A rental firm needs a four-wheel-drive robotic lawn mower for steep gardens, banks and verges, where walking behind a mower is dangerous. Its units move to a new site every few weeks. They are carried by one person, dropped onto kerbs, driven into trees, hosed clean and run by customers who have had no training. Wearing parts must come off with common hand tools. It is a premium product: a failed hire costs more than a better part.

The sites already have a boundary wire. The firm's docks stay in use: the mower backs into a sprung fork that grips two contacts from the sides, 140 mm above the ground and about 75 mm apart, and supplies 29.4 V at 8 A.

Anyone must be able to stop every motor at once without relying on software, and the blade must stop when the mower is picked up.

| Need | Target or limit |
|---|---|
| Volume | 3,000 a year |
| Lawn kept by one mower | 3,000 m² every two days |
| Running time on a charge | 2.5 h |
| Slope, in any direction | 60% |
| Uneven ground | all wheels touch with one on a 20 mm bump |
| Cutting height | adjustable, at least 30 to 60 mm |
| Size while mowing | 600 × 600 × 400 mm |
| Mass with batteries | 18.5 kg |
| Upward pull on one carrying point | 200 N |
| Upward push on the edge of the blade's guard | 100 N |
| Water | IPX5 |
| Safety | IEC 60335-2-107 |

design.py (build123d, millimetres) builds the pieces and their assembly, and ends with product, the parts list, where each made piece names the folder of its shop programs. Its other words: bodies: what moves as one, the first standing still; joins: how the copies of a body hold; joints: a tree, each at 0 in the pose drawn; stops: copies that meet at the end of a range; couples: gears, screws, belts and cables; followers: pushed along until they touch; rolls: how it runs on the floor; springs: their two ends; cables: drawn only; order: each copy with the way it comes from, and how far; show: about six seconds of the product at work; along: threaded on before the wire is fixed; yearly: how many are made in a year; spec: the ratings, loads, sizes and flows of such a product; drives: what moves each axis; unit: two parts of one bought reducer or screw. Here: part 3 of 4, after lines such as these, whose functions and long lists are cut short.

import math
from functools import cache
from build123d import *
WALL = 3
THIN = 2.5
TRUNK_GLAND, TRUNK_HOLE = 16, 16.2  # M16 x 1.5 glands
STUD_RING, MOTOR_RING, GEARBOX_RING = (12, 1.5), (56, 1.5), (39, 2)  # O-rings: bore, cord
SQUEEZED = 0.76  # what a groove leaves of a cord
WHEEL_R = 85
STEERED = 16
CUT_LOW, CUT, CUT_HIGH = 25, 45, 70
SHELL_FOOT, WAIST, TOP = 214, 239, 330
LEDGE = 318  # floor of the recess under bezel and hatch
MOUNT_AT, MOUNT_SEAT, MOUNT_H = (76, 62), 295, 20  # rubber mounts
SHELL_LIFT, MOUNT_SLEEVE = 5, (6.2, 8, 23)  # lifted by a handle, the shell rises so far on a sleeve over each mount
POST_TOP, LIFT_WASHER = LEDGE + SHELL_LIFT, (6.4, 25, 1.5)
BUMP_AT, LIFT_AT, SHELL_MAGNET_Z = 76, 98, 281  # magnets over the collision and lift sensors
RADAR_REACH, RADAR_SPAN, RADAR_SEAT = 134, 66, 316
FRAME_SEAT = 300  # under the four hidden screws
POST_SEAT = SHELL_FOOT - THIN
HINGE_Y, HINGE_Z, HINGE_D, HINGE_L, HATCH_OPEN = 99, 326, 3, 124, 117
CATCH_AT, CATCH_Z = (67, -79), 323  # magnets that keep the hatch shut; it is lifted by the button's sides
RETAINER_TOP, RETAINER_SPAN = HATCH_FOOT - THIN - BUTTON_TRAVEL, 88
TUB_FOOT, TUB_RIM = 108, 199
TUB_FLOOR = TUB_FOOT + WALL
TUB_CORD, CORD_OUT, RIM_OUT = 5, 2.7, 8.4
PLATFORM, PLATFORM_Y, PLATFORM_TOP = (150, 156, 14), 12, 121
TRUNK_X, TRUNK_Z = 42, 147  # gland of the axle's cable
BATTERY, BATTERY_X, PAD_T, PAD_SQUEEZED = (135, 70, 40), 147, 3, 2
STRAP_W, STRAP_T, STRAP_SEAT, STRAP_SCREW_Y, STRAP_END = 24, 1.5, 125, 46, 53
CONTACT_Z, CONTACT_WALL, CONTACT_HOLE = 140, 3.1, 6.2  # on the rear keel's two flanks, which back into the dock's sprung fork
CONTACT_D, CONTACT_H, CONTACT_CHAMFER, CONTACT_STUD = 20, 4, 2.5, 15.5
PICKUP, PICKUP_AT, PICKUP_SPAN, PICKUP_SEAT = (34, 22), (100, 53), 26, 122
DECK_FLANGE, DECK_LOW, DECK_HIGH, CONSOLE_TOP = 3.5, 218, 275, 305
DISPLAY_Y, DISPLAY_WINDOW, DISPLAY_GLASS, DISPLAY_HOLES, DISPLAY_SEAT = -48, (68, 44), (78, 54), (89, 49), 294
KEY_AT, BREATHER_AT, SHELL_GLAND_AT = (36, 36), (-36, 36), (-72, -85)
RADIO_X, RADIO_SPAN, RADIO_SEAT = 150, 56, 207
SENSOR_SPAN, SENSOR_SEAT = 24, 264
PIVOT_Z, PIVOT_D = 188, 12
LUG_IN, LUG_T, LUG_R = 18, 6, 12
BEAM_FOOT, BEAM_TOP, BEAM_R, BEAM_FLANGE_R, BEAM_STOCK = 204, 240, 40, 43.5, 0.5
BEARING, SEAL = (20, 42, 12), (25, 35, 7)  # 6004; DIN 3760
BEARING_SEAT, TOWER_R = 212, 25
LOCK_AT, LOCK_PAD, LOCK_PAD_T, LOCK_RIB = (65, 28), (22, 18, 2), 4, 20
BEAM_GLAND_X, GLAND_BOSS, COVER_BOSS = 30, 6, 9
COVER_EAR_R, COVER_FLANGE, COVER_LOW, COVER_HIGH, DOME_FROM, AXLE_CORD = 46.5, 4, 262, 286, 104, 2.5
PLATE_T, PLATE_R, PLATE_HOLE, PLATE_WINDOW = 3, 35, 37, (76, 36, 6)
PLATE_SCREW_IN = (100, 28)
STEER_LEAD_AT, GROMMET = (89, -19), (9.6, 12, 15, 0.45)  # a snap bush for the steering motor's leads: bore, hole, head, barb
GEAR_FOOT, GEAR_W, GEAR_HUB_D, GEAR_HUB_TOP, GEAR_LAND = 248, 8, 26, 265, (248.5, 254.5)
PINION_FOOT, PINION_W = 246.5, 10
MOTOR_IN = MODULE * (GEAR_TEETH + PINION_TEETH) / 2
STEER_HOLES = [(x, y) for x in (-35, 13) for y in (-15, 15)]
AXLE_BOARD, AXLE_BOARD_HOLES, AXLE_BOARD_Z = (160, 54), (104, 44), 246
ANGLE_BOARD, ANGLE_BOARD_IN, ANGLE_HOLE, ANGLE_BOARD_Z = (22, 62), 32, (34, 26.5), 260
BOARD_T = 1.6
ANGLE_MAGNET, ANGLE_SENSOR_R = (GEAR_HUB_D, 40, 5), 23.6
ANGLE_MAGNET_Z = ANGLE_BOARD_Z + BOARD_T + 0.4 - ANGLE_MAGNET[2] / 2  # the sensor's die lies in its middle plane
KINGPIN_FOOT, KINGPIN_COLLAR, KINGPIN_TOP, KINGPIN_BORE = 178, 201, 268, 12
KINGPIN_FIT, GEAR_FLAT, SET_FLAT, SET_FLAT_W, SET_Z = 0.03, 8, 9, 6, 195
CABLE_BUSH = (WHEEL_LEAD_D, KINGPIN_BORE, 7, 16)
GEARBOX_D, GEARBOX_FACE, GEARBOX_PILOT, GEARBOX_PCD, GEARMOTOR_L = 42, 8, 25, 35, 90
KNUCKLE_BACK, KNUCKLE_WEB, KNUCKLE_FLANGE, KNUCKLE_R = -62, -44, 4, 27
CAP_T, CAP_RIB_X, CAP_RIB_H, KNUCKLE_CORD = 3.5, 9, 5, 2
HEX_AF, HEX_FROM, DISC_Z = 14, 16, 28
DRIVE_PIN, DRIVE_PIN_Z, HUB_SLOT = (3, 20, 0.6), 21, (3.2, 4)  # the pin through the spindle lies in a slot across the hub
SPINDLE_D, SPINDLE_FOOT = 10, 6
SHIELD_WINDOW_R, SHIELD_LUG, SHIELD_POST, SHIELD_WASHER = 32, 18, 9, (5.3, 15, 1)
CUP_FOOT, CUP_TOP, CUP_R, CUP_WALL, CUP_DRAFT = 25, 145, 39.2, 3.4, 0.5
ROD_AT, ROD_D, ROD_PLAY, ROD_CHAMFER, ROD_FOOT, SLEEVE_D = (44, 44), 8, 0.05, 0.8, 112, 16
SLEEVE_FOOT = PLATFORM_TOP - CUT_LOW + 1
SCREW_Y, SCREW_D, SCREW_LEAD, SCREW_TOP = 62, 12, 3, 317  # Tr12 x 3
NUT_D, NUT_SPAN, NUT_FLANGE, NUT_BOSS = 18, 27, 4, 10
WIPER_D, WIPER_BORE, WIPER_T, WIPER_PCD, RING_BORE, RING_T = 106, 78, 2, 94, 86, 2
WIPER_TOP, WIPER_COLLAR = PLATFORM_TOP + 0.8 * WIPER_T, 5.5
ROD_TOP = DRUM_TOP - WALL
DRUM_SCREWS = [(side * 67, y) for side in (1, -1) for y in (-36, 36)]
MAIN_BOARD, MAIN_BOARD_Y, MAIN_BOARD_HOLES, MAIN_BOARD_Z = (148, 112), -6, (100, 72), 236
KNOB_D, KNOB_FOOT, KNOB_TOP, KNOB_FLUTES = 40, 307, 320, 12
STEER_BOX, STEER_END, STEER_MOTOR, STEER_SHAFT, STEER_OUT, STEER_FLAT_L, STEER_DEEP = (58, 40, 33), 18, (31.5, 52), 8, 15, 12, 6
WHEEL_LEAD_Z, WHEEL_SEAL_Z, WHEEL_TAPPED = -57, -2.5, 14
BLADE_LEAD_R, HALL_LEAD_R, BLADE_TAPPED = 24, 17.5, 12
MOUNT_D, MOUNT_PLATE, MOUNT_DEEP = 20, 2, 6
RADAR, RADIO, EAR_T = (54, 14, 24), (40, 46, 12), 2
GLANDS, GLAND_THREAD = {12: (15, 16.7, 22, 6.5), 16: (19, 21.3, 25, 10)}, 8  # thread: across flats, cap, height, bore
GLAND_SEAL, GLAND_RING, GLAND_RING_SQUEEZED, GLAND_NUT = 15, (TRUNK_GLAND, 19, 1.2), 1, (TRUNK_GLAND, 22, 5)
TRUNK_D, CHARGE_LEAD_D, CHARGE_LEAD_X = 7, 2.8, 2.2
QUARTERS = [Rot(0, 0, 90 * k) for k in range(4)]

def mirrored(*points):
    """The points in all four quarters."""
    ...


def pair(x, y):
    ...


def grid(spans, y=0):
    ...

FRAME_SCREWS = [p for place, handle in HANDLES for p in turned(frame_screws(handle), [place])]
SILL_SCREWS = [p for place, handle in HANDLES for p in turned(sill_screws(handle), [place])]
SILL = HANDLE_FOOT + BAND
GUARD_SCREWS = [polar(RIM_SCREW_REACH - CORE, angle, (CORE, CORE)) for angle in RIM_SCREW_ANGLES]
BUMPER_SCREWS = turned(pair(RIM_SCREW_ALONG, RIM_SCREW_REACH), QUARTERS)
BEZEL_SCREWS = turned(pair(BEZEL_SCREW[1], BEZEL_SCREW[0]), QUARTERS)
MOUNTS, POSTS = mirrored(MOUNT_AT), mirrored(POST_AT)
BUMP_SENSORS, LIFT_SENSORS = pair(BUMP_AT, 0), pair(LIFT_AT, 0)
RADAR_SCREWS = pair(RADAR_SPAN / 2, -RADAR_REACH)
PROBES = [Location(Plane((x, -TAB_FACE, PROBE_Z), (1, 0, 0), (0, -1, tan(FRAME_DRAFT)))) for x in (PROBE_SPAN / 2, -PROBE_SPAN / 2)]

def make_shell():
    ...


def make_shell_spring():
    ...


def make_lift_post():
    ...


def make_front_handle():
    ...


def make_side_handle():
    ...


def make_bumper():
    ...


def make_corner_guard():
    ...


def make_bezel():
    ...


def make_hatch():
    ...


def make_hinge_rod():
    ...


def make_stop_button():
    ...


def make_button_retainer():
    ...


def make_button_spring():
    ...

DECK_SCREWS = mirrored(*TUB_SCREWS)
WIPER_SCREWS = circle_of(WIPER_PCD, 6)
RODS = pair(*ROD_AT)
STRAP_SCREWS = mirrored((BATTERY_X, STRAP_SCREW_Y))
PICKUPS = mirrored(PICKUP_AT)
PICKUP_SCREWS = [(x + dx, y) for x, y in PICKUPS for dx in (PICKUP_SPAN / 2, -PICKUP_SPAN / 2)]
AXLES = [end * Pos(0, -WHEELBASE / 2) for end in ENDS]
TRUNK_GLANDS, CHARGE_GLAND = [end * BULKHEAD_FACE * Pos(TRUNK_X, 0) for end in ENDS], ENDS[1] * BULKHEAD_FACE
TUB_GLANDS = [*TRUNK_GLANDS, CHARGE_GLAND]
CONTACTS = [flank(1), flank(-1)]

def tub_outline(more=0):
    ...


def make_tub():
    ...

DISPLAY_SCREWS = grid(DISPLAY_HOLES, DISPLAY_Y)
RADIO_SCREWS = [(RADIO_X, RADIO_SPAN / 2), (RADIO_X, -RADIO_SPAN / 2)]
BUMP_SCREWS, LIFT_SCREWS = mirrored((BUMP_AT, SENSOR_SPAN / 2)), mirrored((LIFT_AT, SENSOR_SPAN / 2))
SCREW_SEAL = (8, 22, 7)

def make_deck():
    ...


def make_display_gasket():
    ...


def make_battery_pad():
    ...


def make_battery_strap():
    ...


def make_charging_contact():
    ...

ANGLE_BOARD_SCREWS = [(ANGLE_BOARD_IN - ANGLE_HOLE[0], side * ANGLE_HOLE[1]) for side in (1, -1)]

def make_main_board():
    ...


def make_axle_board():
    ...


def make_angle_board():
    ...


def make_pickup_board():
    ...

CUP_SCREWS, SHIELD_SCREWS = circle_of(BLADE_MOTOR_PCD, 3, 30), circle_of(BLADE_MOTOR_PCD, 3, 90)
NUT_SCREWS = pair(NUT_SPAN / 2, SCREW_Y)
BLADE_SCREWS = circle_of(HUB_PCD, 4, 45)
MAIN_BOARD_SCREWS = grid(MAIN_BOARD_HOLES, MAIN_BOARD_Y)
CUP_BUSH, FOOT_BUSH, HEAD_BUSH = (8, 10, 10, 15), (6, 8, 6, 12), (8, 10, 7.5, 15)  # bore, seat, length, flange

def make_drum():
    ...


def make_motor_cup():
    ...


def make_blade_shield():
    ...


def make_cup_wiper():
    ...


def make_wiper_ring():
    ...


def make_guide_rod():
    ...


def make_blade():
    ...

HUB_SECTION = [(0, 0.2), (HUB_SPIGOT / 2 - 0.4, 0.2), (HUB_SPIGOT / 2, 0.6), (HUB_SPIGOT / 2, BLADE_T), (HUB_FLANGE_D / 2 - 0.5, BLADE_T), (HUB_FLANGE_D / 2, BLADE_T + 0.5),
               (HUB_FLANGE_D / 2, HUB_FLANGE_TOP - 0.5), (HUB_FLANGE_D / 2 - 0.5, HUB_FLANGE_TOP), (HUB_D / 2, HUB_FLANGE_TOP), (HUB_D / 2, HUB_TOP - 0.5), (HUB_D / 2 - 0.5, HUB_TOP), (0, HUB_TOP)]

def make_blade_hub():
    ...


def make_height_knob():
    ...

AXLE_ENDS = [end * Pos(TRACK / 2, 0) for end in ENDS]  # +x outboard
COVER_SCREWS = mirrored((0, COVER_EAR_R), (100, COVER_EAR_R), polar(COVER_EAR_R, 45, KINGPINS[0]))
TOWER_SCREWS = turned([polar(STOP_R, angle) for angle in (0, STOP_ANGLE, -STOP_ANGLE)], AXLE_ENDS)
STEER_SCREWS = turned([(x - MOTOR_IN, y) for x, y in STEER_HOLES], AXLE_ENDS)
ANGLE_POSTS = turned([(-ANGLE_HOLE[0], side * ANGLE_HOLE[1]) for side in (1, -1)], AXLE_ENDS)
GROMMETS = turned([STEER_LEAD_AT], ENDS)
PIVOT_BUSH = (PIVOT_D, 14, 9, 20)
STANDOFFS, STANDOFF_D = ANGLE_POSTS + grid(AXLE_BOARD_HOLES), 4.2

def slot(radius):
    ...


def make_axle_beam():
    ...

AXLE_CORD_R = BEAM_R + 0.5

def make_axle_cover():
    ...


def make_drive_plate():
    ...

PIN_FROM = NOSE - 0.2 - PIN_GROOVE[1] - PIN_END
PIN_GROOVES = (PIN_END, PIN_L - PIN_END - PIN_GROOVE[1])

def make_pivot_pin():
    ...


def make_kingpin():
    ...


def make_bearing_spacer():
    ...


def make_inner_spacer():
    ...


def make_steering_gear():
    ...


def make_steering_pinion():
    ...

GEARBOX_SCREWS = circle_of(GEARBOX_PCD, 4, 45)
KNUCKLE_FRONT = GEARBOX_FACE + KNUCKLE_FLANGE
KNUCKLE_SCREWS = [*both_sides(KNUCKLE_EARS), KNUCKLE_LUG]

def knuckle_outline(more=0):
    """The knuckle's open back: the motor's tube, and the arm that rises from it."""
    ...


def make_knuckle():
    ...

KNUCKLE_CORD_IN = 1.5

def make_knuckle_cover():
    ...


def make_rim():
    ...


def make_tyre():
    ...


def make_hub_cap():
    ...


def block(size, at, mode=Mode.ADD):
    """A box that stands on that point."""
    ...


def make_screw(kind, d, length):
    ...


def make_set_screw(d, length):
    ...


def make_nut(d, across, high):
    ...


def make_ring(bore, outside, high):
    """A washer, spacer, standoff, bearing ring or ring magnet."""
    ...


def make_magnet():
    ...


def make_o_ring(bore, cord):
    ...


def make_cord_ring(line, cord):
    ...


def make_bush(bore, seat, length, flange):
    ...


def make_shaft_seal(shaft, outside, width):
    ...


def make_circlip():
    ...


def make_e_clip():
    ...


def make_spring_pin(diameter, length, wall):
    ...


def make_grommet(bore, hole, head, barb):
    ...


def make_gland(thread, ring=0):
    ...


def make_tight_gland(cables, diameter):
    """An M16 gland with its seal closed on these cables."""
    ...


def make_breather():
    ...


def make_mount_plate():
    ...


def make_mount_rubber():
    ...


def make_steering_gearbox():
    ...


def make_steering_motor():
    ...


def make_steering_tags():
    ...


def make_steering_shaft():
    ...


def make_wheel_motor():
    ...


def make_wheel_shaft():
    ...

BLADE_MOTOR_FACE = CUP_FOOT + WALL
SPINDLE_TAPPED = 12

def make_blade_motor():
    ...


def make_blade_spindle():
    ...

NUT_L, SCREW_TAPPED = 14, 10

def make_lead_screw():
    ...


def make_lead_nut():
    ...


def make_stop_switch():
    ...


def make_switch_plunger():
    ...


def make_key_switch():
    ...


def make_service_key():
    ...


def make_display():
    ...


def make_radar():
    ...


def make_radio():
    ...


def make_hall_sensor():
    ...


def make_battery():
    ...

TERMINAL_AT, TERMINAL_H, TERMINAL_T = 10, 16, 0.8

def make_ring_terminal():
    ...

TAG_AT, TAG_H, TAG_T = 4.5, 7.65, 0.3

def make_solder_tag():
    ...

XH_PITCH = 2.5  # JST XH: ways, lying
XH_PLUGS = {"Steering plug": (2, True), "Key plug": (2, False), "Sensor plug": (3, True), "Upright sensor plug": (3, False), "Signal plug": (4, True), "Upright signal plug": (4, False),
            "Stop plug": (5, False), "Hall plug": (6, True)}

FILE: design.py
PLUGS = {"Battery plug": ((18, 12.8, 10), (17.6, 10, 9.6), True), "Charge plug": ((5.4, 12.8, 10), (5.2, 10, 9.6), True), "Blade plug": ((28.6, 19.8, 11.6), (22.4, 10, 9), True),
         "Trunk plug": ((18.6, 9.9, 7.4), (15.8, 8, 6.8), True), "Power plug": ((15.6, 9.9, 7.4), (12.8, 8, 6.8), True),
         **{kind: ((wide + 2.4, 11.5, 6.1), (wide + 0.7, 2, 4.1), True) if lying else ((wide + 2.4, 5.8, 7), (wide + 0.7, 4.1, 2.8), False) for kind, (ways, lying) in XH_PLUGS.items() for wide in [ways * XH_PITCH]}}
PLUG_PEGS = {"Battery plug": pair(6.3, -6.6), "Charge plug": [(0, -6.6)], "Blade plug": pair(12.24, -2.6), "Trunk plug": pair(3.85, -4.6), "Power plug": pair(2.35, -4.6)}
MINI_FIT_PITCH, SABRE_PITCH = 4.2, 7.49
PLUG_PINS = {kind: [(pitch * (k - (count - 1) / 2), y) for k in range(count) for y in rows]
             for kind, pitch, count, rows in (("Battery plug", MINI_FIT_PITCH, 4, (-13.9, -19.4)), ("Charge plug", MINI_FIT_PITCH, 1, (-13.9, -19.4)), ("Blade plug", SABRE_PITCH, 3, (-15.73, -18.91)))}


def make_plug(kind):
    header, plug, lying = PLUGS[kind]
    with BuildPart() as connector:
        block(header, (0, -lying * header[1] / 2, 0))
        block(plug, (0, plug[1] / 2, (header[2] - plug[2]) / 2) if lying else (0, 0, header[2]))
    return connector.part


# Plugs on the boards: name: (kind, place on the board)

HERE, OVER = Location(), Rot(0, 180, 0)


def socket(kind, x, y, angle=0):
    return kind, Pos(x, y, BOARD_T) * Rot(0, 0, angle)


MAIN_EDGE, MAIN_FRONT, AXLE_EDGE = MAIN_BOARD[0] / 2, -MAIN_BOARD[1] / 2, AXLE_BOARD[0] / 2
SIDES = {"left": 1, "right": -1}
MAIN_PLUGS = {
    **{f"{name} battery": socket("Battery plug", side * MAIN_EDGE, 0, -90 * side) for name, side in SIDES.items()},
    **{f"front {name} pickup": socket("Sensor plug", side * MAIN_EDGE, -37, -90 * side) for name, side in SIDES.items()},
    **{f"rear {name} pickup": socket("Sensor plug", side * MAIN_EDGE, 37, -90 * side) for name, side in SIDES.items()},
    **{f"{name} bump sensor": socket("Upright sensor plug", side * 66, -18) for name, side in SIDES.items()},
    **{f"{name} lift sensor": socket("Upright sensor plug", side * 66, -27) for name, side in SIDES.items()},
    "radio": socket("Signal plug", MAIN_EDGE, 22, -90),
    "front axle": socket("Trunk plug", TRUNK_X, MAIN_FRONT, 180),
    "rear axle": socket("Trunk plug", -TRUNK_X, -MAIN_FRONT),
    "charge": socket("Charge plug", 38, -MAIN_FRONT),
    "radar": socket("Signal plug", -64, MAIN_FRONT, 180),
    "blade": socket("Blade plug", 10, MAIN_FRONT, 180),
    "blade sensors": socket("Hall plug", -15, MAIN_FRONT, 180),
    "display": socket("Upright signal plug", -38, -46),
    "stop": socket("Stop plug", 52, -20),
    "key": socket("Key plug", 52, 47),
}
AXLE_PLUGS = {
    "trunk": socket("Trunk plug", 0, 0, -90),
    **{f"wheel {k}": socket("Power plug", side * AXLE_EDGE, 0, -90 * side) for k, side in enumerate((1, -1))},
    **{f"angle {k}": socket("Signal plug", side * AXLE_EDGE, side * 17, -90 * side) for k, side in enumerate((1, -1))},
    **{f"steering {k}": socket("Steering plug", side * AXLE_EDGE, side * STEER_LEAD_AT[1], -90 * side) for k, side in enumerate((1, -1))},
}
ANGLE_PLUGS = {"lead": socket("Signal plug", -ANGLE_BOARD[0] / 2, 14, 90)}
PICKUP_PLUGS = {"lead": socket("Upright sensor plug", 0, 6)}

# Frames

CORNER_NAMES = ["front left", "front right", "rear right", "rear left"]
CORNERS = [axle * end for axle in AXLES for end in AXLE_ENDS]
KINGPIN_FRAMES = [corner * Rot(0, 0, STEERED) for corner in CORNERS]
WHEELS = [frame * Location(Plane((0, 0, WHEEL_R), (0, 1, 0), (1, 0, 0))) for frame in KINGPIN_FRAMES]
STEER_MOTORS = [corner * Pos(-MOTOR_IN, 0, BEAM_TOP) for corner in CORNERS]
PIVOTS = [axle * Location(Plane((0, 0, PIVOT_Z), (0, 0, 1), (0, 1, 0))) for axle in AXLES]
CUTTER = Pos(0, 0, CUT)
MAIN = Pos(0, MAIN_BOARD_Y, MAIN_BOARD_Z)
AXLE_BOARDS = [axle * Pos(0, 0, AXLE_BOARD_Z) for axle in AXLES]
ANGLE_BOARDS = [corner * Pos(-ANGLE_BOARD_IN, 0, ANGLE_BOARD_Z) for corner in CORNERS]
PICKUP_BOARDS = [Pos(x, y, PICKUP_SEAT) * Rot(0, 0, 180 * (y > 0)) for x, y in PICKUPS]
BOARD_PLUGS = [(MAIN, MAIN_PLUGS), *[(frame, plugs) for frames, plugs in ((AXLE_BOARDS, AXLE_PLUGS), (ANGLE_BOARDS, ANGLE_PLUGS), (PICKUP_BOARDS, PICKUP_PLUGS)) for frame in frames]]
MIDDLE = [(0, 0)]
BATTERIES = pair(BATTERY_X, 0)
WASHER_T, THIN_NUT, STUD_RING_IN = 1.6, 3, SQUEEZED * STUD_RING[1] / 2
TERMINALS = [contact * Pos(0, 0, CONTACT_WALL + WASHER_T + THIN_NUT) for contact in CONTACTS]  # between two nuts, so that no plastic bears the contact's pressure
SLEEVE_TOP = MOUNT_SEAT + MOUNT_SLEEVE[2]
TAGS = [probe * Pos(0, 0, -WALL) * Rot(0, 0, 90) * OVER for probe in PROBES]


def on(points, z, frames=(HERE,), turn=HERE):
    return [frame * Pos(x, y, z) * turn for frame in frames for x, y in points]


PLACES = {
    "Corner guard": QUARTERS,
    "Side handle": QUARTERS[1:],
    "Handle screw": on(FRAME_SCREWS, FRAME_SEAT, turn=OVER),
    "Sill screw": on(SILL_SCREWS, SILL),
    "Bumper screw": on(BUMPER_SCREWS, SHELL_FOOT, turn=OVER),
    "Guard screw": on(GUARD_SCREWS, POST_SEAT, QUARTERS, OVER),
    "Bezel screw": on(BEZEL_SCREWS, LEDGE - WALL, turn=OVER),
    "Retainer screw": on(pair(RETAINER_SPAN / 2, 0), RETAINER_TOP - THIN, turn=OVER),
    "Hatch magnet": on(pair(*CATCH_AT), CATCH_Z + 0.2),
    "Catch magnet": on(pair(*CATCH_AT), CATCH_Z - 3.2),
    "Bump magnet": on(BUMP_SENSORS, SHELL_MAGNET_Z),
    "Lift magnet": on(LIFT_SENSORS, SHELL_MAGNET_Z),
    "Radar screw": on(RADAR_SCREWS, RADAR_SEAT - EAR_T, turn=OVER),
    "Rain probe": PROBES,
    "Probe tag": TAGS,
    "Probe nut": on(MIDDLE, TAG_T, TAGS),
    "Mount O-ring": on(MOUNTS, DECK_HIGH - STUD_RING_IN),
    "Mount lower plate": on(MOUNTS, DECK_HIGH),
    "Mount rubber": on(MOUNTS, DECK_HIGH),
    "Mount upper plate": on(MOUNTS, MOUNT_SEAT, turn=OVER),
    "Lower mount washer": on(MOUNTS, DECK_HIGH - WALL - WASHER_T),
    "Lower mount screw": on(MOUNTS, DECK_HIGH - WALL - WASHER_T, turn=OVER),
    "Mount sleeve": on(MOUNTS, MOUNT_SEAT),
    "Shell spring": on(MOUNTS, MOUNT_SEAT + WALL),
    "Upper mount washer": on(MOUNTS, SLEEVE_TOP),
    "Upper mount screw": on(MOUNTS, SLEEVE_TOP + WASHER_T),
    "Post O-ring": on(POSTS, DECK_HIGH - STUD_RING_IN),
    "Lift post": on(POSTS, DECK_HIGH),
    "Post washer": on(POSTS, DECK_HIGH - WALL - WASHER_T),
    "Lower post screw": on(POSTS, DECK_HIGH - WALL - WASHER_T, turn=OVER),
    "Lift washer": on(POSTS, POST_TOP),
    "Upper post screw": on(POSTS, POST_TOP + LIFT_WASHER[2]),
    "Deck screw": on(DECK_SCREWS, TUB_RIM + DECK_FLANGE),
    "Display screw": on(DISPLAY_SCREWS, DISPLAY_SEAT - BOARD_T, turn=OVER),
    "Radio screw": on(RADIO_SCREWS, RADIO_SEAT - EAR_T, turn=OVER),
    "Bump sensor": on(BUMP_SENSORS, SENSOR_SEAT),
    "Bump sensor screw": on(BUMP_SCREWS, SENSOR_SEAT - EAR_T, turn=OVER),
    "Lift sensor": on(LIFT_SENSORS, SENSOR_SEAT),
    "Lift sensor screw": on(LIFT_SCREWS, SENSOR_SEAT - EAR_T, turn=OVER),
    "Console nut": on([KEY_AT, BREATHER_AT], CONSOLE_TOP - WALL, turn=OVER),
    "Trunk gland": TRUNK_GLANDS,
    "Trunk gland nut": on(MIDDLE, -WALL, TRUNK_GLANDS, OVER),
    "Charge gland": [CHARGE_GLAND],
    "Charge gland nut": on(MIDDLE, -WALL, [CHARGE_GLAND], OVER),
    "Tub gland ring": TUB_GLANDS,
    "Charging contact": CONTACTS,
    "Contact washer": on(MIDDLE, CONTACT_WALL, CONTACTS),
    "Contact thin nut": on(MIDDLE, CONTACT_WALL + WASHER_T, CONTACTS),
    "Ring terminal": TERMINALS,
    "Contact nut": on(MIDDLE, TERMINAL_T, TERMINALS),
    "Battery pad": on(BATTERIES, TUB_FLOOR),
    "Battery": on(BATTERIES, TUB_FLOOR + PAD_SQUEEZED),
    "Battery strap": on(BATTERIES, STRAP_SEAT),
    "Strap screw": on(STRAP_SCREWS, STRAP_SEAT + STRAP_T),
    "Pickup board": PICKUP_BOARDS,
    "Pickup screw": on(PICKUP_SCREWS, PICKUP_SEAT + BOARD_T),
    "Wiper screw": on(WIPER_SCREWS, WIPER_TOP + RING_T),
    "Guide rod": on(RODS, ROD_FOOT),
    "Drum screw": on(DRUM_SCREWS, PLATFORM_TOP + WALL),
    "Main board screw": on(MAIN_BOARD_SCREWS, MAIN_BOARD_Z + BOARD_T),
    "Upper cup bush": on(RODS, CUP_TOP, [CUTTER]),
    "Lower cup bush": on(RODS, SLEEVE_FOOT, [CUTTER], OVER),
    "Lead nut screw": on(NUT_SCREWS, CUP_TOP + NUT_FLANGE, [CUTTER]),
    "Blade motor screw": on(CUP_SCREWS, CUP_FOOT, [CUTTER], OVER),
    "Shield washer": on(SHIELD_SCREWS, CUP_FOOT - THIN, [CUTTER], OVER),
    "Shield screw": on(SHIELD_SCREWS, CUP_FOOT - THIN - SHIELD_WASHER[2], [CUTTER], OVER),
    "Blade screw": on(BLADE_SCREWS, 0, [CUTTER], OVER),
    "Axle beam": AXLES,
    "Pivot bush": [pivot * turn * Pos(0, 0, LUG_IN + LUG_T + 0.1) for pivot in PIVOTS for turn in (HERE, OVER)],
    "Pivot pin": on(MIDDLE, PIN_FROM, PIVOTS),
    "Pivot clip": [pivot * Pos(0, 0, PIN_FROM + z) for pivot in PIVOTS for z in PIN_GROOVES],
    "Lock spacer": on(pair(*LOCK_AT), TUB_RIM, AXLES[1:]),
    "Lock screw": on(pair(*LOCK_AT), TUB_RIM - LOCK_PAD_T, AXLES[1:], OVER),
    **{name: on([(BEAM_GLAND_X, 0)], BEAM_FOOT, AXLES, OVER) for name in ("Axle gland", "Axle gland ring")},
    "Axle cord": on(MIDDLE, BEAM_TOP + 0.38 * AXLE_CORD, AXLES),
    "Axle cover": AXLES,
    "Axle cover screw": on(COVER_SCREWS, BEAM_TOP + COVER_FLANGE, AXLES),
    "Drive plate": on(MIDDLE, BEAM_TOP, AXLES),
    "Lead grommet": on(GROMMETS, BEAM_TOP, AXLES),
    "Tower screw": on(TOWER_SCREWS, BEAM_TOP + PLATE_T, AXLES),
    "Plate screw": on(mirrored(PLATE_SCREW_IN), BEAM_TOP + PLATE_T, AXLES),
    "Short standoff": on(grid(AXLE_BOARD_HOLES), BEAM_TOP, AXLES),
    "Tall standoff": on(ANGLE_POSTS, BEAM_TOP, AXLES),
    "Axle board": AXLE_BOARDS,
    "Axle board screw": on(grid(AXLE_BOARD_HOLES), BOARD_T, AXLE_BOARDS),
    "Angle board": ANGLE_BOARDS,
    "Angle board screw": on(ANGLE_BOARD_SCREWS, BOARD_T, ANGLE_BOARDS),

    **{f"Steering {part}": STEER_MOTORS for part in ("gearbox", "motor", "motor tags", "shaft")},
    "Steering motor screw": on(STEER_SCREWS, BEAM_TOP + PLATE_T, AXLES),
    "Steering pinion": on(MIDDLE, PINION_FOOT - BEAM_TOP, STEER_MOTORS),
    "Kingpin seal": on(MIDDLE, BEAM_FOOT + 0.5, CORNERS),
    **{f"Lower bearing {ring} ring": on(MIDDLE, BEARING_SEAT, CORNERS) for ring in ("inner", "outer")},
    **{f"Upper bearing {ring} ring": on(MIDDLE, BEAM_TOP - BEARING[2], CORNERS) for ring in ("inner", "outer")},
    **{name: on(MIDDLE, BEARING_SEAT + BEARING[2], CORNERS) for name in ("Bearing spacer", "Inner spacer")},
    "Kingpin": KINGPIN_FRAMES,
    "Cable bush": on(MIDDLE, KINGPIN_TOP, KINGPIN_FRAMES),
    "Kingpin set screw": on([(0, SET_Z - WHEEL_R)], SET_FLAT + 6, WHEELS),
    "Steering gear": KINGPIN_FRAMES,
    "Angle magnet": on(MIDDLE, ANGLE_MAGNET_Z, KINGPIN_FRAMES),
    "Kingpin circlip": on(MIDDLE, GEAR_HUB_TOP, KINGPIN_FRAMES),
    **{name: WHEELS for name in ("Knuckle", "Knuckle cover", "Wheel motor", "Wheel shaft", "Rim", "Tyre", "Hub cap")},
    "Gearmotor O-ring": on(MIDDLE, WHEEL_SEAL_Z, WHEELS),
    "Gearmotor screw": on(GEARBOX_SCREWS, KNUCKLE_FRONT, WHEELS),
    "Knuckle cord": on(MIDDLE, KNUCKLE_BACK - 0.38 * KNUCKLE_CORD, WHEELS),
    "Knuckle cover screw": on(KNUCKLE_SCREWS, KNUCKLE_BACK - CAP_T, WHEELS, OVER),
    "Wheel washer": on(MIDDLE, DISC_Z + WALL, WHEELS),
    "Wheel screw": on(MIDDLE, DISC_Z + WALL + WASHER_T, WHEELS),
    **{kind: [frame * place for frame, plugs in BOARD_PLUGS for its, place in plugs.values() if its == kind] for kind in PLUGS},
}

SCREWS = {name: size for size, names in {
    ("TAPPING", 3.5, 19): "Handle screw",
    ("TAPPING", 3.5, 13): "Sill screw, Bezel screw, Wiper screw",
    ("TAPPING", 2.9, 13): "Bumper screw",
    ("TAPPING", 2.9, 16): "Guard screw",
    ("TAPPING", 2.9, 9.5): "Retainer screw, Radar screw, Display screw, Radio screw, Bump sensor screw, Lift sensor screw, Pickup screw, Main board screw",
    ("TAPPING", 4.2, 16): "Deck screw",
    ("TAPPING", 4.2, 13): "Drum screw, Strap screw",
    ("ISO7045", 3, 6): "Axle board screw, Angle board screw",
    ("ISO7045", 3, 8): "Rain probe",
    ("ISO7045", 3, 10): "Knuckle cover screw",
    ("ISO7045", 3, 12): "Lead nut screw",
    ("ISO7380", 4, 8): "Steering motor screw",
    ("ISO7380", 4, 10): "Gearmotor screw, Knob screw",
    ("ISO7380", 4, 12): "Axle cover screw, Plate screw",
    ("ISO4762", 4, 12): "Tower screw",
    ("ISO7380", 5, 10): "Blade screw, Blade motor screw",
    ("ISO7380", 5, 16): "Spindle screw, Shield screw",
    ("ISO7380", 5, 20): "Lock screw",
    ("ISO7380", 6, 10): "Lower mount screw",
    ("ISO7380", 6, 16): "Wheel screw, Lower post screw, Upper post screw",
    ("ISO7380", 6, 30): "Upper mount screw",
}.items() for name in names.split(", ")}

if __name__ == "__main__":
    assembly = Compound(children=[
        Location() * make_tub(),  # Tub-1
        Pos(0, 0, TUB_RIM - 0.38 * TUB_CORD) * make_cord_ring(tub_outline(CORD_OUT), TUB_CORD),  # Tub cord-1
        Location() * make_deck(),  # Deck-1
        *[place * piece for piece in [make_screw(*SCREWS["Deck screw"])] for place in PLACES["Deck screw"]],  # Deck screw
        Location() * make_shell(),  # Shell-1
        Location() * make_bumper(),  # Bumper-1
        *[place * piece for piece in [make_corner_guard()] for place in PLACES["Corner guard"]],  # Corner guard
        Location() * make_front_handle(),  # Front handle-1
        *[place * piece for piece in [make_side_handle()] for place in PLACES["Side handle"]],  # Side handle
        Location() * make_bezel(),  # Bezel-1
        *[place * piece for piece in [make_screw(*SCREWS["Handle screw"])] for place in PLACES["Handle screw"]],  # Handle screw
        *[place * piece for piece in [make_screw(*SCREWS["Sill screw"])] for place in PLACES["Sill screw"]],  # Sill screw
        *[place * piece for piece in [make_screw(*SCREWS["Bumper screw"])] for place in PLACES["Bumper screw"]],  # Bumper screw
        *[place * piece for piece in [make_screw(*SCREWS["Guard screw"])] for place in PLACES["Guard screw"]],  # Guard screw
        *[place * piece for piece in [make_screw(*SCREWS["Bezel screw"])] for place in PLACES["Bezel screw"]],  # Bezel screw
        Location() * make_hatch(),  # Hatch-1
        Location((-HINGE_L / 2, HINGE_Y, HINGE_Z), (0, 90, 0)) * make_hinge_rod(),  # Hinge rod-1
        Location() * make_stop_button(),  # Stop button-1
        Location() * make_button_retainer(),  # Button retainer-1
        Pos(0, 0, RETAINER_TOP) * make_button_spring(),  # Button spring-1
        *[place * piece for piece in [make_screw(*SCREWS["Retainer screw"])] for place in PLACES["Retainer screw"]],  # Retainer screw
        *[place * piece for piece in [make_magnet()] for place in PLACES["Hatch magnet"]],  # Hatch magnet
        *[place * piece for piece in [make_magnet()] for place in PLACES["Catch magnet"]],  # Catch magnet
        *[place * piece for piece in [make_magnet()] for place in PLACES["Bump magnet"]],  # Bump magnet
        *[place * piece for piece in [make_magnet()] for place in PLACES["Lift magnet"]],  # Lift magnet
        Pos(0, -RADAR_REACH, RADAR_SEAT) * make_radar(),  # Radar-1
        *[place * piece for piece in [make_screw(*SCREWS["Radar screw"])] for place in PLACES["Radar screw"]],  # Radar screw
        *[place * piece for piece in [make_screw(*SCREWS["Rain probe"])] for place in PLACES["Rain probe"]],  # Rain probe
        *[place * piece for piece in [make_solder_tag()] for place in PLACES["Probe tag"]],  # Probe tag
        *[place * piece for piece in [make_nut(3, 5.5, 2.4)] for place in PLACES["Probe nut"]],  # Probe nut
        *[place * piece for piece in [make_o_ring(*STUD_RING)] for place in PLACES["Mount O-ring"]],  # Mount O-ring
        *[place * piece for piece in [make_mount_plate()] for place in PLACES["Mount lower plate"]],  # Mount lower plate
        *[place * piece for piece in [make_mount_rubber()] for place in PLACES["Mount rubber"]],  # Mount rubber
        *[place * piece for piece in [make_mount_plate()] for place in PLACES["Mount upper plate"]],  # Mount upper plate
        *[place * piece for piece in [make_ring(6.4, 12, WASHER_T)] for place in PLACES["Lower mount washer"]],  # Lower mount washer
        *[place * piece for piece in [make_screw(*SCREWS["Lower mount screw"])] for place in PLACES["Lower mount screw"]],  # Lower mount screw
        *[place * piece for piece in [make_ring(*MOUNT_SLEEVE)] for place in PLACES["Mount sleeve"]],  # Mount sleeve
        *[place * piece for piece in [make_shell_spring()] for place in PLACES["Shell spring"]],  # Shell spring
        *[place * piece for piece in [make_ring(6.4, 12, WASHER_T)] for place in PLACES["Upper mount washer"]],  # Upper mount washer
        *[place * piece for piece in [make_screw(*SCREWS["Upper mount screw"])] for place in PLACES["Upper mount screw"]],  # Upper mount screw
        *[place * piece for piece in [make_o_ring(*STUD_RING)] for place in PLACES["Post O-ring"]],  # Post O-ring
        *[place * piece for piece in [make_lift_post()] for place in PLACES["Lift post"]],  # Lift post
        *[place * piece for piece in [make_ring(6.4, 12, WASHER_T)] for place in PLACES["Post washer"]],  # Post washer
        *[place * piece for piece in [make_screw(*SCREWS["Lower post screw"])] for place in PLACES["Lower post screw"]],  # Lower post screw
        *[place * piece for piece in [make_ring(*LIFT_WASHER)] for place in PLACES["Lift washer"]],  # Lift washer
        *[place * piece for piece in [make_screw(*SCREWS["Upper post screw"])] for place in PLACES["Upper post screw"]],  # Upper post screw
        Pos(0, DISPLAY_Y, DISPLAY_SEAT) * make_display(),  # Display-1
        Pos(0, DISPLAY_Y, CONSOLE_TOP - WALL - 1) * make_display_gasket(),  # Display gasket-1
        *[place * piece for piece in [make_screw(*SCREWS["Display screw"])] for place in PLACES["Display screw"]],  # Display screw
        Pos(0, 0, CONSOLE_TOP) * make_stop_switch(),  # Stop switch-1
        Pos(0, 0, CONSOLE_TOP) * make_switch_plunger(),  # Stop switch plunger-1
        Pos(0, 0, CONSOLE_TOP - WALL - 3) * make_nut(16, 18, 3),  # Stop switch nut-1
        Pos(*KEY_AT, CONSOLE_TOP) * make_key_switch(),  # Key switch-1
        Pos(*KEY_AT, CONSOLE_TOP) * make_service_key(),  # Service key-1
        Pos(*BREATHER_AT, CONSOLE_TOP) * make_breather(),  # Breather-1
        *[place * piece for piece in [make_nut(12, 18, 6)] for place in PLACES["Console nut"]],  # Console nut
        Pos(*SHELL_GLAND_AT, DECK_HIGH) * make_gland(12),  # Shell gland-1
        Pos(*SHELL_GLAND_AT, DECK_HIGH - WALL - 6) * make_nut(12, 18, 6),  # Shell gland nut-1
        Pos(RADIO_X, 0, RADIO_SEAT) * make_radio(),  # Radio-1
        *[place * piece for piece in [make_screw(*SCREWS["Radio screw"])] for place in PLACES["Radio screw"]],  # Radio screw
        *[place * piece for piece in [make_hall_sensor()] for place in PLACES["Bump sensor"]],  # Bump sensor
        *[place * piece for piece in [make_screw(*SCREWS["Bump sensor screw"])] for place in PLACES["Bump sensor screw"]],  # Bump sensor screw
        *[place * piece for piece in [make_hall_sensor()] for place in PLACES["Lift sensor"]],  # Lift sensor
        *[place * piece for piece in [make_screw(*SCREWS["Lift sensor screw"])] for place in PLACES["Lift sensor screw"]],  # Lift sensor screw
        *[place * piece for piece in [make_tight_gland(MIDDLE, TRUNK_D)] for place in PLACES["Trunk gland"]],  # Trunk gland
        *[place * piece for piece in [make_nut(*GLAND_NUT)] for place in PLACES["Trunk gland nut"]],  # Trunk gland nut
        *[place * piece for piece in [make_tight_gland(pair(CHARGE_LEAD_X, 0), CHARGE_LEAD_D)] for place in PLACES["Charge gland"]],  # Charge gland
        *[place * piece for piece in [make_nut(*GLAND_NUT)] for place in PLACES["Charge gland nut"]],  # Charge gland nut
        *[place * piece for piece in [make_ring(*GLAND_RING)] for place in PLACES["Tub gland ring"]],  # Tub gland ring
        *[place * piece for piece in [make_charging_contact()] for place in PLACES["Charging contact"]],  # Charging contact
        *[place * piece for piece in [make_ring(6.4, 12, WASHER_T)] for place in PLACES["Contact washer"]],  # Contact washer
        *[place * piece for piece in [make_nut(6, 10, THIN_NUT)] for place in PLACES["Contact thin nut"]],  # Contact thin nut
        *[place * piece for piece in [make_ring_terminal()] for place in PLACES["Ring terminal"]],  # Ring terminal
        *[place * piece for piece in [make_nut(6, 10, 5.2)] for place in PLACES["Contact nut"]],  # Contact nut
        *[place * piece for piece in [make_battery_pad()] for place in PLACES["Battery pad"]],  # Battery pad
        *[place * piece for piece in [make_battery()] for place in PLACES["Battery"]],  # Battery
        *[place * piece for piece in [make_battery_strap()] for place in PLACES["Battery strap"]],  # Battery strap
        *[place * piece for piece in [make_screw(*SCREWS["Strap screw"])] for place in PLACES["Strap screw"]],  # Strap screw
        *[place * piece for piece in [make_pickup_board()] for place in PLACES["Pickup board"]],  # Pickup board
        *[place * piece for piece in [make_screw(*SCREWS["Pickup screw"])] for place in PLACES["Pickup screw"]],  # Pickup screw
        MAIN * make_main_board(),  # Main board-1
        *[place * piece for piece in [make_screw(*SCREWS["Main board screw"])] for place in PLACES["Main board screw"]],  # Main board screw
        *[place * piece for piece in [make_plug("Battery plug")] for place in PLACES["Battery plug"]],  # Battery plug
        *[place * piece for piece in [make_plug("Charge plug")] for place in PLACES["Charge plug"]],  # Charge plug
        *[place * piece for piece in [make_plug("Blade plug")] for place in PLACES["Blade plug"]],  # Blade plug
        *[place * piece for piece in [make_plug("Trunk plug")] for place in PLACES["Trunk plug"]],  # Trunk plug
        *[place * piece for piece in [make_plug("Power plug")] for place in PLACES["Power plug"]],  # Power plug
        *[place * piece for piece in [make_plug("Steering plug")] for place in PLACES["Steering plug"]],  # Steering plug
        *[place * piece for piece in [make_plug("Key plug")] for place in PLACES["Key plug"]],  # Key plug
        *[place * piece for piece in [make_plug("Sensor plug")] for place in PLACES["Sensor plug"]],  # Sensor plug
        *[place * piece for piece in [make_plug("Upright sensor plug")] for place in PLACES["Upright sensor plug"]],  # Upright sensor plug
        *[place * piece for piece in [make_plug("Signal plug")] for place in PLACES["Signal plug"]],  # Signal plug
        *[place * piece for piece in [make_plug("Upright signal plug")] for place in PLACES["Upright signal plug"]],  # Upright signal plug
        *[place * piece for piece in [make_plug("Stop plug")] for place in PLACES["Stop plug"]],  # Stop plug
        *[place * piece for piece in [make_plug("Hall plug")] for place in PLACES["Hall plug"]],  # Hall plug
        Pos(0, 0, PLATFORM_TOP) * make_cup_wiper(),  # Cup wiper-1
        Pos(0, 0, WIPER_TOP) * make_wiper_ring(),  # Wiper ring-1
        *[place * piece for piece in [make_screw(*SCREWS["Wiper screw"])] for place in PLACES["Wiper screw"]],  # Wiper screw
        *[place * piece for piece in [make_guide_rod()] for place in PLACES["Guide rod"]],  # Guide rod
        Location() * make_drum(),  # Drum-1
        *[place * piece for piece in [make_screw(*SCREWS["Drum screw"])] for place in PLACES["Drum screw"]],  # Drum screw
        Pos(0, SCREW_Y, PLATFORM_TOP) * make_bush(*FOOT_BUSH),  # Foot bush-1
        Pos(0, SCREW_Y, ROD_TOP) * OVER * make_bush(*HEAD_BUSH),  # Head bush-1
        Pos(0, SCREW_Y) * make_lead_screw(),  # Lead screw-1
        Pos(0, SCREW_Y, CONSOLE_TOP - 0.3) * OVER * make_shaft_seal(*SCREW_SEAL),  # Lead screw seal-1
        Pos(0, SCREW_Y) * make_height_knob(),  # Height knob-1
        Pos(0, SCREW_Y, KNOB_TOP) * make_screw(*SCREWS["Knob screw"]),  # Knob screw-1
        CUTTER * make_motor_cup(),  # Motor cup-1
        *[place * piece for piece in [make_bush(*CUP_BUSH)] for place in PLACES["Upper cup bush"]],  # Upper cup bush
        *[place * piece for piece in [make_bush(*CUP_BUSH)] for place in PLACES["Lower cup bush"]],  # Lower cup bush
        CUTTER * Pos(0, SCREW_Y, CUP_TOP) * make_lead_nut(),  # Lead nut-1
        *[place * piece for piece in [make_screw(*SCREWS["Lead nut screw"])] for place in PLACES["Lead nut screw"]],  # Lead nut screw
        CUTTER * Pos(0, 0, BLADE_MOTOR_FACE - SQUEEZED * MOTOR_RING[1] / 2) * make_o_ring(*MOTOR_RING),  # Blade motor O-ring-1
        CUTTER * make_blade_motor(),  # Blade motor-1
        *[place * piece for piece in [make_screw(*SCREWS["Blade motor screw"])] for place in PLACES["Blade motor screw"]],  # Blade motor screw
        CUTTER * make_blade_shield(),  # Blade shield-1
        *[place * piece for piece in [make_ring(*SHIELD_WASHER)] for place in PLACES["Shield washer"]],  # Shield washer
        *[place * piece for piece in [make_screw(*SCREWS["Shield screw"])] for place in PLACES["Shield screw"]],  # Shield screw
        CUTTER * make_blade_spindle(),  # Blade spindle-1
        CUTTER * Location((-DRIVE_PIN[1] / 2, 0, DRIVE_PIN_Z), (0, 90, 0)) * make_spring_pin(*DRIVE_PIN),  # Drive pin-1
        CUTTER * make_blade_hub(),  # Blade hub-1
        CUTTER * Pos(0, 0, HUB_SECTION[0][1]) * OVER * make_screw(*SCREWS["Spindle screw"]),  # Spindle screw-1
        CUTTER * make_blade(),  # Blade-1
        *[place * piece for piece in [make_screw(*SCREWS["Blade screw"])] for place in PLACES["Blade screw"]],  # Blade screw
        *[place * piece for piece in [make_axle_beam()] for place in PLACES["Axle beam"]],  # Axle beam
        *[place * piece for piece in [make_bush(*PIVOT_BUSH)] for place in PLACES["Pivot bush"]],  # Pivot bush
        *[place * piece for piece in [make_pivot_pin()] for place in PLACES["Pivot pin"]],  # Pivot pin
        *[place * piece for piece in [make_e_clip()] for place in PLACES["Pivot clip"]],  # Pivot clip
        *[place * piece for piece in [make_ring(5.3, 10, BEAM_FOOT - TUB_RIM)] for place in PLACES["Lock spacer"]],  # Lock spacer
        *[place * piece for piece in [make_screw(*SCREWS["Lock screw"])] for place in PLACES["Lock screw"]],  # Lock screw
        *[place * piece for piece in [make_tight_gland(MIDDLE, TRUNK_D)] for place in PLACES["Axle gland"]],  # Axle gland
        *[place * piece for piece in [make_ring(*GLAND_RING)] for place in PLACES["Axle gland ring"]],  # Axle gland ring
        *[place * piece for piece in [make_cord_ring(slot(AXLE_CORD_R), AXLE_CORD)] for place in PLACES["Axle cord"]],  # Axle cord
        *[place * piece for piece in [make_axle_cover()] for place in PLACES["Axle cover"]],  # Axle cover
        *[place * piece for piece in [make_screw(*SCREWS["Axle cover screw"])] for place in PLACES["Axle cover screw"]],  # Axle cover screw
        *[place * piece for piece in [make_drive_plate()] for place in PLACES["Drive plate"]],  # Drive plate
        *[place * piece for piece in [make_grommet(*GROMMET)] for place in PLACES["Lead grommet"]],  # Lead grommet
        *[place * piece for piece in [make_screw(*SCREWS["Tower screw"])] for place in PLACES["Tower screw"]],  # Tower screw
        *[place * piece for piece in [make_screw(*SCREWS["Plate screw"])] for place in PLACES["Plate screw"]],  # Plate screw
        *[place * piece for piece in [make_ring(3, STANDOFF_D, AXLE_BOARD_Z - BEAM_TOP)] for place in PLACES["Short standoff"]],  # Short standoff
        *[place * piece for piece in [make_ring(3, STANDOFF_D, ANGLE_BOARD_Z - BEAM_TOP)] for place in PLACES["Tall standoff"]],  # Tall standoff
        *[place * piece for piece in [make_axle_board()] for place in PLACES["Axle board"]],  # Axle board
        *[place * piece for piece in [make_screw(*SCREWS["Axle board screw"])] for place in PLACES["Axle board screw"]],  # Axle board screw
        *[place * piece for piece in [make_angle_board()] for place in PLACES["Angle board"]],  # Angle board
        *[place * piece for piece in [make_screw(*SCREWS["Angle board screw"])] for place in PLACES["Angle board screw"]],  # Angle board screw
        *[place * piece for piece in [make_steering_gearbox()] for place in PLACES["Steering gearbox"]],  # Steering gearbox
        *[place * piece for piece in [make_steering_motor()] for place in PLACES["Steering motor"]],  # Steering motor
        *[place * piece for piece in [make_steering_tags()] for place in PLACES["Steering motor tags"]],  # Steering motor tags
        *[place * piece for piece in [make_steering_shaft()] for place in PLACES["Steering shaft"]],  # Steering shaft
        *[place * piece for piece in [make_screw(*SCREWS["Steering motor screw"])] for place in PLACES["Steering motor screw"]],  # Steering motor screw
        *[place * piece for piece in [make_steering_pinion()] for place in PLACES["Steering pinion"]],  # Steering pinion
        *[place * piece for piece in [make_shaft_seal(*SEAL)] for place in PLACES["Kingpin seal"]],  # Kingpin seal
        *[place * piece for piece in [make_ring(BEARING[0], 27, BEARING[2])] for place in PLACES["Lower bearing inner ring"]],  # Lower bearing inner ring
        *[place * piece for piece in [make_ring(27.6, *BEARING[1:])] for place in PLACES["Lower bearing outer ring"]],  # Lower bearing outer ring
        *[place * piece for piece in [make_bearing_spacer()] for place in PLACES["Bearing spacer"]],  # Bearing spacer
        *[place * piece for piece in [make_inner_spacer()] for place in PLACES["Inner spacer"]],  # Inner spacer
        *[place * piece for piece in [make_ring(BEARING[0], 27, BEARING[2])] for place in PLACES["Upper bearing inner ring"]],  # Upper bearing inner ring
        *[place * piece for piece in [make_ring(27.6, *BEARING[1:])] for place in PLACES["Upper bearing outer ring"]],  # Upper bearing outer ring
        *[place * piece for piece in [make_kingpin()] for place in PLACES["Kingpin"]],  # Kingpin
        *[place * piece for piece in [make_bush(*CABLE_BUSH)] for place in PLACES["Cable bush"]],  # Cable bush
        *[place * piece for piece in [make_set_screw(4, 6)] for place in PLACES["Kingpin set screw"]],  # Kingpin set screw
        *[place * piece for piece in [make_steering_gear()] for place in PLACES["Steering gear"]],  # Steering gear
        *[place * piece for piece in [make_ring(*ANGLE_MAGNET)] for place in PLACES["Angle magnet"]],  # Angle magnet
        *[place * piece for piece in [make_circlip()] for place in PLACES["Kingpin circlip"]],  # Kingpin circlip
        *[place * piece for piece in [make_knuckle()] for place in PLACES["Knuckle"]],  # Knuckle
        *[place * piece for piece in [make_wheel_motor()] for place in PLACES["Wheel motor"]],  # Wheel motor
        *[place * piece for piece in [make_o_ring(*GEARBOX_RING)] for place in PLACES["Gearmotor O-ring"]],  # Gearmotor O-ring
        *[place * piece for piece in [make_screw(*SCREWS["Gearmotor screw"])] for place in PLACES["Gearmotor screw"]],  # Gearmotor screw
        *[place * piece for piece in [make_cord_ring(knuckle_outline(-KNUCKLE_CORD_IN), KNUCKLE_CORD)] for place in PLACES["Knuckle cord"]],  # Knuckle cord
        *[place * piece for piece in [make_knuckle_cover()] for place in PLACES["Knuckle cover"]],  # Knuckle cover
        *[place * piece for piece in [make_screw(*SCREWS["Knuckle cover screw"])] for place in PLACES["Knuckle cover screw"]],  # Knuckle cover screw
        *[place * piece for piece in [make_wheel_shaft()] for place in PLACES["Wheel shaft"]],  # Wheel shaft
        *[place * piece for piece in [make_rim()] for place in PLACES["Rim"]],  # Rim
        *[place * piece for piece in [make_tyre()] for place in PLACES["Tyre"]],  # Tyre
        *[place * piece for piece in [make_ring(6.4, 12, WASHER_T)] for place in PLACES["Wheel washer"]],  # Wheel washer
        *[place * piece for piece in [make_screw(*SCREWS["Wheel screw"])] for place in PLACES["Wheel screw"]],  # Wheel screw
        *[place * piece for piece in [make_hub_cap()] for place in PLACES["Hub cap"]],  # Hub cap
    ])


def copies(names, share=0, of=1):
    """The copies of these pieces, or those in one of so many equal shares."""
    each = lambda name: len(PLACES.get(name, [HERE])) // of
    return [f"{name}-{share * each(name) + k + 1}" for name in names.split(", ") for k in range(each(name))]


def plugs_of(board_frame):
    """The copies of the plugs on one board."""
    kinds = [(kind, frame) for frame, plugs in BOARD_PLUGS for kind, _ in plugs.values()]
    return [f"{kind}-{sum(other == kind for other, _ in kinds[: k + 1])}" for k, (kind, frame) in enumerate(kinds) if frame is board_frame]


def point(frame, x=0, y=0, z=0):
    return [round(value, 3) for value in (frame * Pos(x, y, z)).position]


def way(frame, x=0, y=0, z=1):
    return [round(value, 4) for value in (frame * Pos(x, y, z)).position - frame.position]


def made(name, material, finish, **more):
    return {name: {"folder": name.lower().replace(" ", "_"), "material": material, "finish": finish, **more}}


def bought(names, what, material=None, finish=None, grams=None, **more):
    words = {"bought": what, "material": material, "finish": finish, "grams": grams, **more}
    return {name: {key: value for key, value in words.items() if value is not None} for name in names.split(", ")}


def threads(d, pitch, points, start, end, male=False):
    return [{"male": male, "d": d, "pitch": pitch, "from": [x, y, start], "to": [x, y, end]} for x, y in points]


WHEEL_MOTOR = "brushless planetary gear motor 42 mm, 24 V 40 W, 150:1, 42 rpm, 6 N m, with Hall sensors and hexagon shaft 14"
WORM_MOTOR = "worm gear motor 24 V 30 rpm, 1.8 N m, 58 x 40, shaft 8 mm"
CUTTER_MOTOR = "brushless motor 63 mm, 24 V 160 W, 3000 rpm, 0.5 N m, with Hall sensors, thermistor, sealed bearings and cross-drilled shaft"
LEAD_SCREW = "lead screw Tr12 x 3 with turned ends and flanged nut, self-locking"
PUSH_SWITCH = "sealed plunger switch 16 mm, momentary, changeover contact 3 A, trips at 1 of its 6 mm of travel, IP65"
KEY_SWITCH = "panel key switch 12 mm, 2 positions, 1 A, IP65"
RUBBER_MOUNT = "rubber buffer mount 20 x 20 M6, two tapped holes"
KINGPIN_BEARING = "sealed deep groove ball bearing 6004-2RS, 20 x 42 x 12"
LOCKED = " with locking patch"  # DIN 267-28, on every machine screw from M4 up
GLAND_THREADS = threads(TRUNK_GLAND, 1.5, MIDDLE, GLAND_RING_SQUEEZED, -GLAND_THREAD, True)
BUSH = "filled pa6 with solid lubricant", "dark grey plastic"
BLACK, SEAL_RUBBER = "black plastic", ("rubber EPDM", "black rubber")

PIECES = {
    **made("Shell", "ASA", "#f1f0ec plastic"),
    **made("Bumper", "ASA", "#2b302f plastic"),
    **made("Corner guard", "ASA", BLACK),
    **made("Front handle", "ASA", BLACK),
    **made("Side handle", "ASA", BLACK),
    **made("Bezel", "ASA", "#b9bcc0 plastic"),
    **made("Hatch", "ASA", "#c9a79c plastic"),
    **made("Stop button", "ASA", "#d8412f plastic"),
    **made("Button retainer", "acetal (POM)", BLACK),
    **made("Button spring", "stainless steel 304", "stainless steel"),
    **made("Shell spring", "stainless steel 304", "stainless steel"),
    **made("Lift post", "aluminium 6061-T6", "aluminium"),
    **made("Hinge rod", "stainless steel 304", "stainless steel"),
    **made("Tub", "PP-GF30", BLACK),
    **made("Deck", "PP-GF30", BLACK),
    **made("Display gasket", "foam", "black foam"),
    **made("Battery pad", "foam", "black foam"),
    **made("Battery strap", "aluminium 5052-H32", "aluminium"),
    **made("Charging contact", "brass C360", "nickel", threads=threads(6, 1, MIDDLE, WALL, CONTACT_STUD, True)),
    **made("Main board", "FR4", "green"),
    **made("Axle board", "FR4", "green"),
    **made("Angle board", "FR4", "green"),
    **made("Pickup board", "FR4", "green"),
    **made("Drum", "PP-GF30", BLACK),
    **made("Motor cup", "aluminium A380", "black paint"),
    **made("Blade shield", "PP-GF30", BLACK),
    **made("Height knob", "PA6-GF30", BLACK),
    **made("Cup wiper", *SEAL_RUBBER),
    **made("Wiper ring", "stainless steel 304", "stainless steel"),
    **made("Guide rod", "stainless steel 303", "stainless steel"),
    **made("Blade", "stainless spring steel 301", "stainless steel"),
    **made("Blade hub", "aluminium 6061-T6", "aluminium"),
    **made("Axle beam", "aluminium A380", "black paint"),
    **made("Axle cover", "PA6-GF30", BLACK),
    **made("Drive plate", "aluminium 5052-H32", "aluminium"),
    **made("Pivot pin", "stainless steel 303", "blackened steel"),
    **made("Kingpin", "stainless steel 303", "stainless steel"),
    **made("Bearing spacer", "aluminium 6061-T6", "aluminium"),
    **made("Inner spacer", "aluminium 6061-T6", "aluminium"),
    **made("Steering gear", "PA6-GF30", BLACK),
    **made("Steering pinion", "sintered steel", "steel"),
    **made("Knuckle", "aluminium A380", "black paint"),
    **made("Knuckle cover", "PA6-GF30", BLACK),
    **made("Rim", "PA6-GF30", BLACK),
    **made("Tyre", "TPU", "black rubber"),
    **made("Hub cap", "PP", BLACK),
    **bought("Wheel motor", WHEEL_MOTOR, "steel", "steel", 700, threads=threads(4, 0.7, GEARBOX_SCREWS, GEARBOX_FACE, 0)),
    **bought("Wheel shaft", WHEEL_MOTOR, "steel", "steel", 40, threads=threads(6, 1, MIDDLE, DISC_Z, DISC_Z - WHEEL_TAPPED)),
    **bought("Steering gearbox", WORM_MOTOR, "zinc alloy", "zinc alloy", 230, threads=threads(4, 0.7, STEER_HOLES, 0, -STEER_DEEP)),
    **bought("Steering motor", WORM_MOTOR, "nickel steel", "nickel", 160),
    **bought("Steering motor tags", WORM_MOTOR, "brass", "brass", 0.22),
    **bought("Steering shaft", WORM_MOTOR, "steel", "steel", 18.7),
    **bought("Blade motor", CUTTER_MOTOR, "aluminium", "aluminium", 820, threads=threads(5, 0.8, CUP_SCREWS + SHIELD_SCREWS, BLADE_MOTOR_FACE, BLADE_MOTOR_FACE + BLADE_TAPPED)),
    **bought("Blade spindle", CUTTER_MOTOR, "steel", "steel", 60, threads=threads(5, 0.8, MIDDLE, SPINDLE_FOOT, SPINDLE_FOOT + SPINDLE_TAPPED)),
    **bought("Lead screw", LEAD_SCREW, "stainless steel 304", "stainless steel", 110, threads=threads(4, 0.7, MIDDLE, SCREW_TOP, SCREW_TOP - SCREW_TAPPED)),
    **bought("Lead nut", LEAD_SCREW, "acetal (POM)", "white plastic", 5),
    **bought("Stop switch", PUSH_SWITCH, "stainless steel 304", "stainless steel", 13.7, threads=threads(16, 1, MIDDLE, 0, -15, True)),
    **bought("Stop switch plunger", PUSH_SWITCH, "stainless steel 304", "stainless steel", 3.5),
    **bought("Stop switch nut", PUSH_SWITCH, "nickel brass", "nickel", 2.4, threads=threads(16, 1, MIDDLE, 0, 3)),
    **bought("Key switch", KEY_SWITCH, "zinc alloy", "chrome", 11, threads=threads(12, 1.5, MIDDLE, 0, -12, True)),
    **bought("Service key", KEY_SWITCH, "brass", "nickel", 7),
    **bought("Mount lower plate, Mount upper plate", RUBBER_MOUNT, "zinc steel", "zinc steel", 5.8, threads=threads(6, 1, MIDDLE, 0, MOUNT_DEEP)),
    **bought("Mount rubber", RUBBER_MOUNT, "rubber, 55 shore a", "black rubber", 5.6, flexible=True),
    **bought("Battery", "lithium-ion battery pack 25.9 V 5 Ah, 7S2P, with protection board, thermistor and lead", "PVC", "blue plastic", 750),
    **bought("Display", "touch display module 3.5 inch, 5 V 1 W, serial", "glass", "black glass", 60),
    **bought("Radar", "radar sensor module 24 GHz, 5 V 0.5 W, potted, with a sealed socket and an input for rain probes", "ABS", BLACK, 22),
    **bought("Radio", "GNSS and mobile radio module with aerials, 5 V 2 W, serial", "ABS", BLACK, 30),
    **bought("Bump sensor", "three-axis Hall sensor module 3.3 V 0.02 W, potted, with switching output and lead", "ABS", BLACK, 5),
    **bought("Lift sensor", "linear Hall sensor module 3.3 V 0.02 W, potted, with analogue output and lead", "ABS", BLACK, 5),
    **bought("Breather", "membrane vent M12 x 1.5, IP67", "PA6", BLACK, 2, threads=threads(12, 1.5, MIDDLE, 0, -10, True)),
    **bought("Battery plug", "Mini-Fit Jr header, 8 ways, right angle, with latching plug, 8 A a way", "PA6", "white plastic", 8),
    **bought("Charge plug", "Mini-Fit Jr header, 2 ways, right angle, with latching plug and HCS contacts for 1.5 mm2, 13 A a way", "PA6", "white plastic", 2.5),
    **bought("Blade plug", "Sabre header, 3 ways, right angle, with latching plug for 1.5 mm2, 18 A a way", "PA6", BLACK, 11),
    **bought("Trunk plug", "Micro-Fit 3.0 header, 10 ways, right angle, with latching plug, 8.5 A a way", "PA6", BLACK, 3.6),
    **bought("Power plug", "Micro-Fit 3.0 header, 8 ways, right angle, with latching plug, 8.5 A a way", "PA6", BLACK, 3),
    **{kind: words for kind, (ways, lying) in XH_PLUGS.items()
       for words in bought(kind, f"JST XH header, {ways} ways, {'right angle' if lying else 'upright'}, with keyed plug, 3 A a way", "PA6", "white plastic", ways / 4).values()},
    **bought("Ring terminal", "crimp ring terminal M6, bent up 90 deg, 1.5-2.5 mm2", "copper, tinned", "tin", 1.2),
    **bought("Probe tag", "solder tag M3, tail bent up 90 deg", "brass, tinned", "tinned", 0.105),
    **bought("Shell gland", "GLAND M12", finish=BLACK),
    **bought("Trunk gland, Axle gland", "cable gland M16 x 1.5 with seal for a cable of 7 mm, nylon, IP68", "PA6", BLACK, 6.4, threads=GLAND_THREADS),
    **bought("Charge gland", "cable gland M16 x 1.5 with two-hole seal for leads of 2.8 mm, nylon, IP68", "PA6", BLACK, 6.6, threads=GLAND_THREADS),
    **bought("Lead grommet", "open snap bush for a 12 mm hole, bore 9.6, 3 mm panel, nylon", "PA6", BLACK, 0.5, flexible=True),
    **bought("Shell gland nut, Console nut", "ISO4035 M12x1.5"),
    **bought("Trunk gland nut, Charge gland nut", "gland locknut M16 x 1.5, nylon", "PA6", BLACK, 1.3, threads=threads(TRUNK_GLAND, 1.5, MIDDLE, 0, GLAND_NUT[2])),
    **bought("Tub gland ring, Axle gland ring", "flat sealing ring for a gland M16, 16 x 19 x 1.2, EPDM", *SEAL_RUBBER, 0.12),
    **bought("Lower bearing inner ring, Upper bearing inner ring", KINGPIN_BEARING, "bearing steel 100Cr6", "steel", 24),
    **bought("Lower bearing outer ring, Upper bearing outer ring", KINGPIN_BEARING, "bearing steel 100Cr6", "steel", 45),
    **bought("Pivot bush", "flanged plain bush 12 x 14 x 9, flange 20, plastic", *BUSH, 0.77),
    **bought("Upper cup bush, Lower cup bush", "flanged plain bush 8 x 10 x 10, flange 15, plastic", *BUSH, 0.55),
    **bought("Cable bush", "slit strain relief bush for a hole of 12 and a lead of 3.5, flange 16", *SEAL_RUBBER, 0.9),
    **bought("Head bush", "flanged plain bush 8 x 10 x 7.5, flange 15, plastic", *BUSH, 0.45),
    **bought("Foot bush", "flanged plain bush 6 x 8 x 6, flange 12, plastic", *BUSH, 0.28),
    **bought("Kingpin seal", "rotary shaft seal 25 x 35 x 7, type A, nbr", "rubber NBR", "black rubber", 6),
    **bought("Lead screw seal", "rotary shaft seal 8 x 22 x 7, type A, nbr", "rubber NBR", "black rubber", 5.1),
    **bought("Tub cord", "O-ring cord 5 mm, EPDM 50 Shore A, joined to a ring", *SEAL_RUBBER, 28),
    **bought("Axle cord", "O-ring cord 2.5 mm, EPDM, joined to a ring", *SEAL_RUBBER, 5.5),
    **bought("Knuckle cord", "O-ring cord 2 mm, EPDM, joined to a ring", *SEAL_RUBBER, 1.1),
    **bought("Mount O-ring, Post O-ring", "ORING {}x{}".format(*STUD_RING)),
    **bought("Blade motor O-ring", "ORING {}x{}".format(*MOTOR_RING)),
    **bought("Gearmotor O-ring", "ORING {}x{}".format(*GEARBOX_RING)),
    **bought("Hatch magnet, Catch magnet, Bump magnet, Lift magnet", "MAGNET 6x3"),
    **bought("Angle magnet", "sintered neodymium ring magnet 40 x 26 x 5, N35, magnetised across", "neodymium", "nickel", 27),
    **bought("Kingpin circlip", "shaft circlip DIN 471 20 x 1.2, groove 19 x 1.3", "spring steel", "blackened spring steel", 1.308, flexible=True),
    **bought("Pivot clip", "DIN6799 9"),
    **bought("Lock spacer", "round spacer M5 x 5, bore 5.3, outside 10, nylon", "pa6", "natural white nylon", 0.322),
    **bought("Short standoff", "STANDOFF M3x6"),
    **bought("Tall standoff", "STANDOFF M3x20"),
    **bought("Mount sleeve", "spacer tube 8 x 6.2 x 23, stainless steel", "stainless steel 304", "stainless steel", 3.6),
    **bought("Lift washer", "large or penny washer M6, 25 x 1.5, stainless steel", "stainless steel 304", "stainless steel", 5.4),
    **bought("Shield washer", "large or penny washer ISO7093 M5, 15 x 1, stainless steel", "stainless steel 304", "stainless steel", 1.2),
    **bought("Wheel washer, Lower mount washer, Upper mount washer, Post washer", "ISO7089 M6"),
    **bought("Contact washer", "ISO7089 M6", finish="stainless steel"),
    **bought("Contact thin nut", "ISO4035 M6", finish="stainless steel"),
    **bought("Contact nut", "ISO4032 M6", finish="stainless steel"),
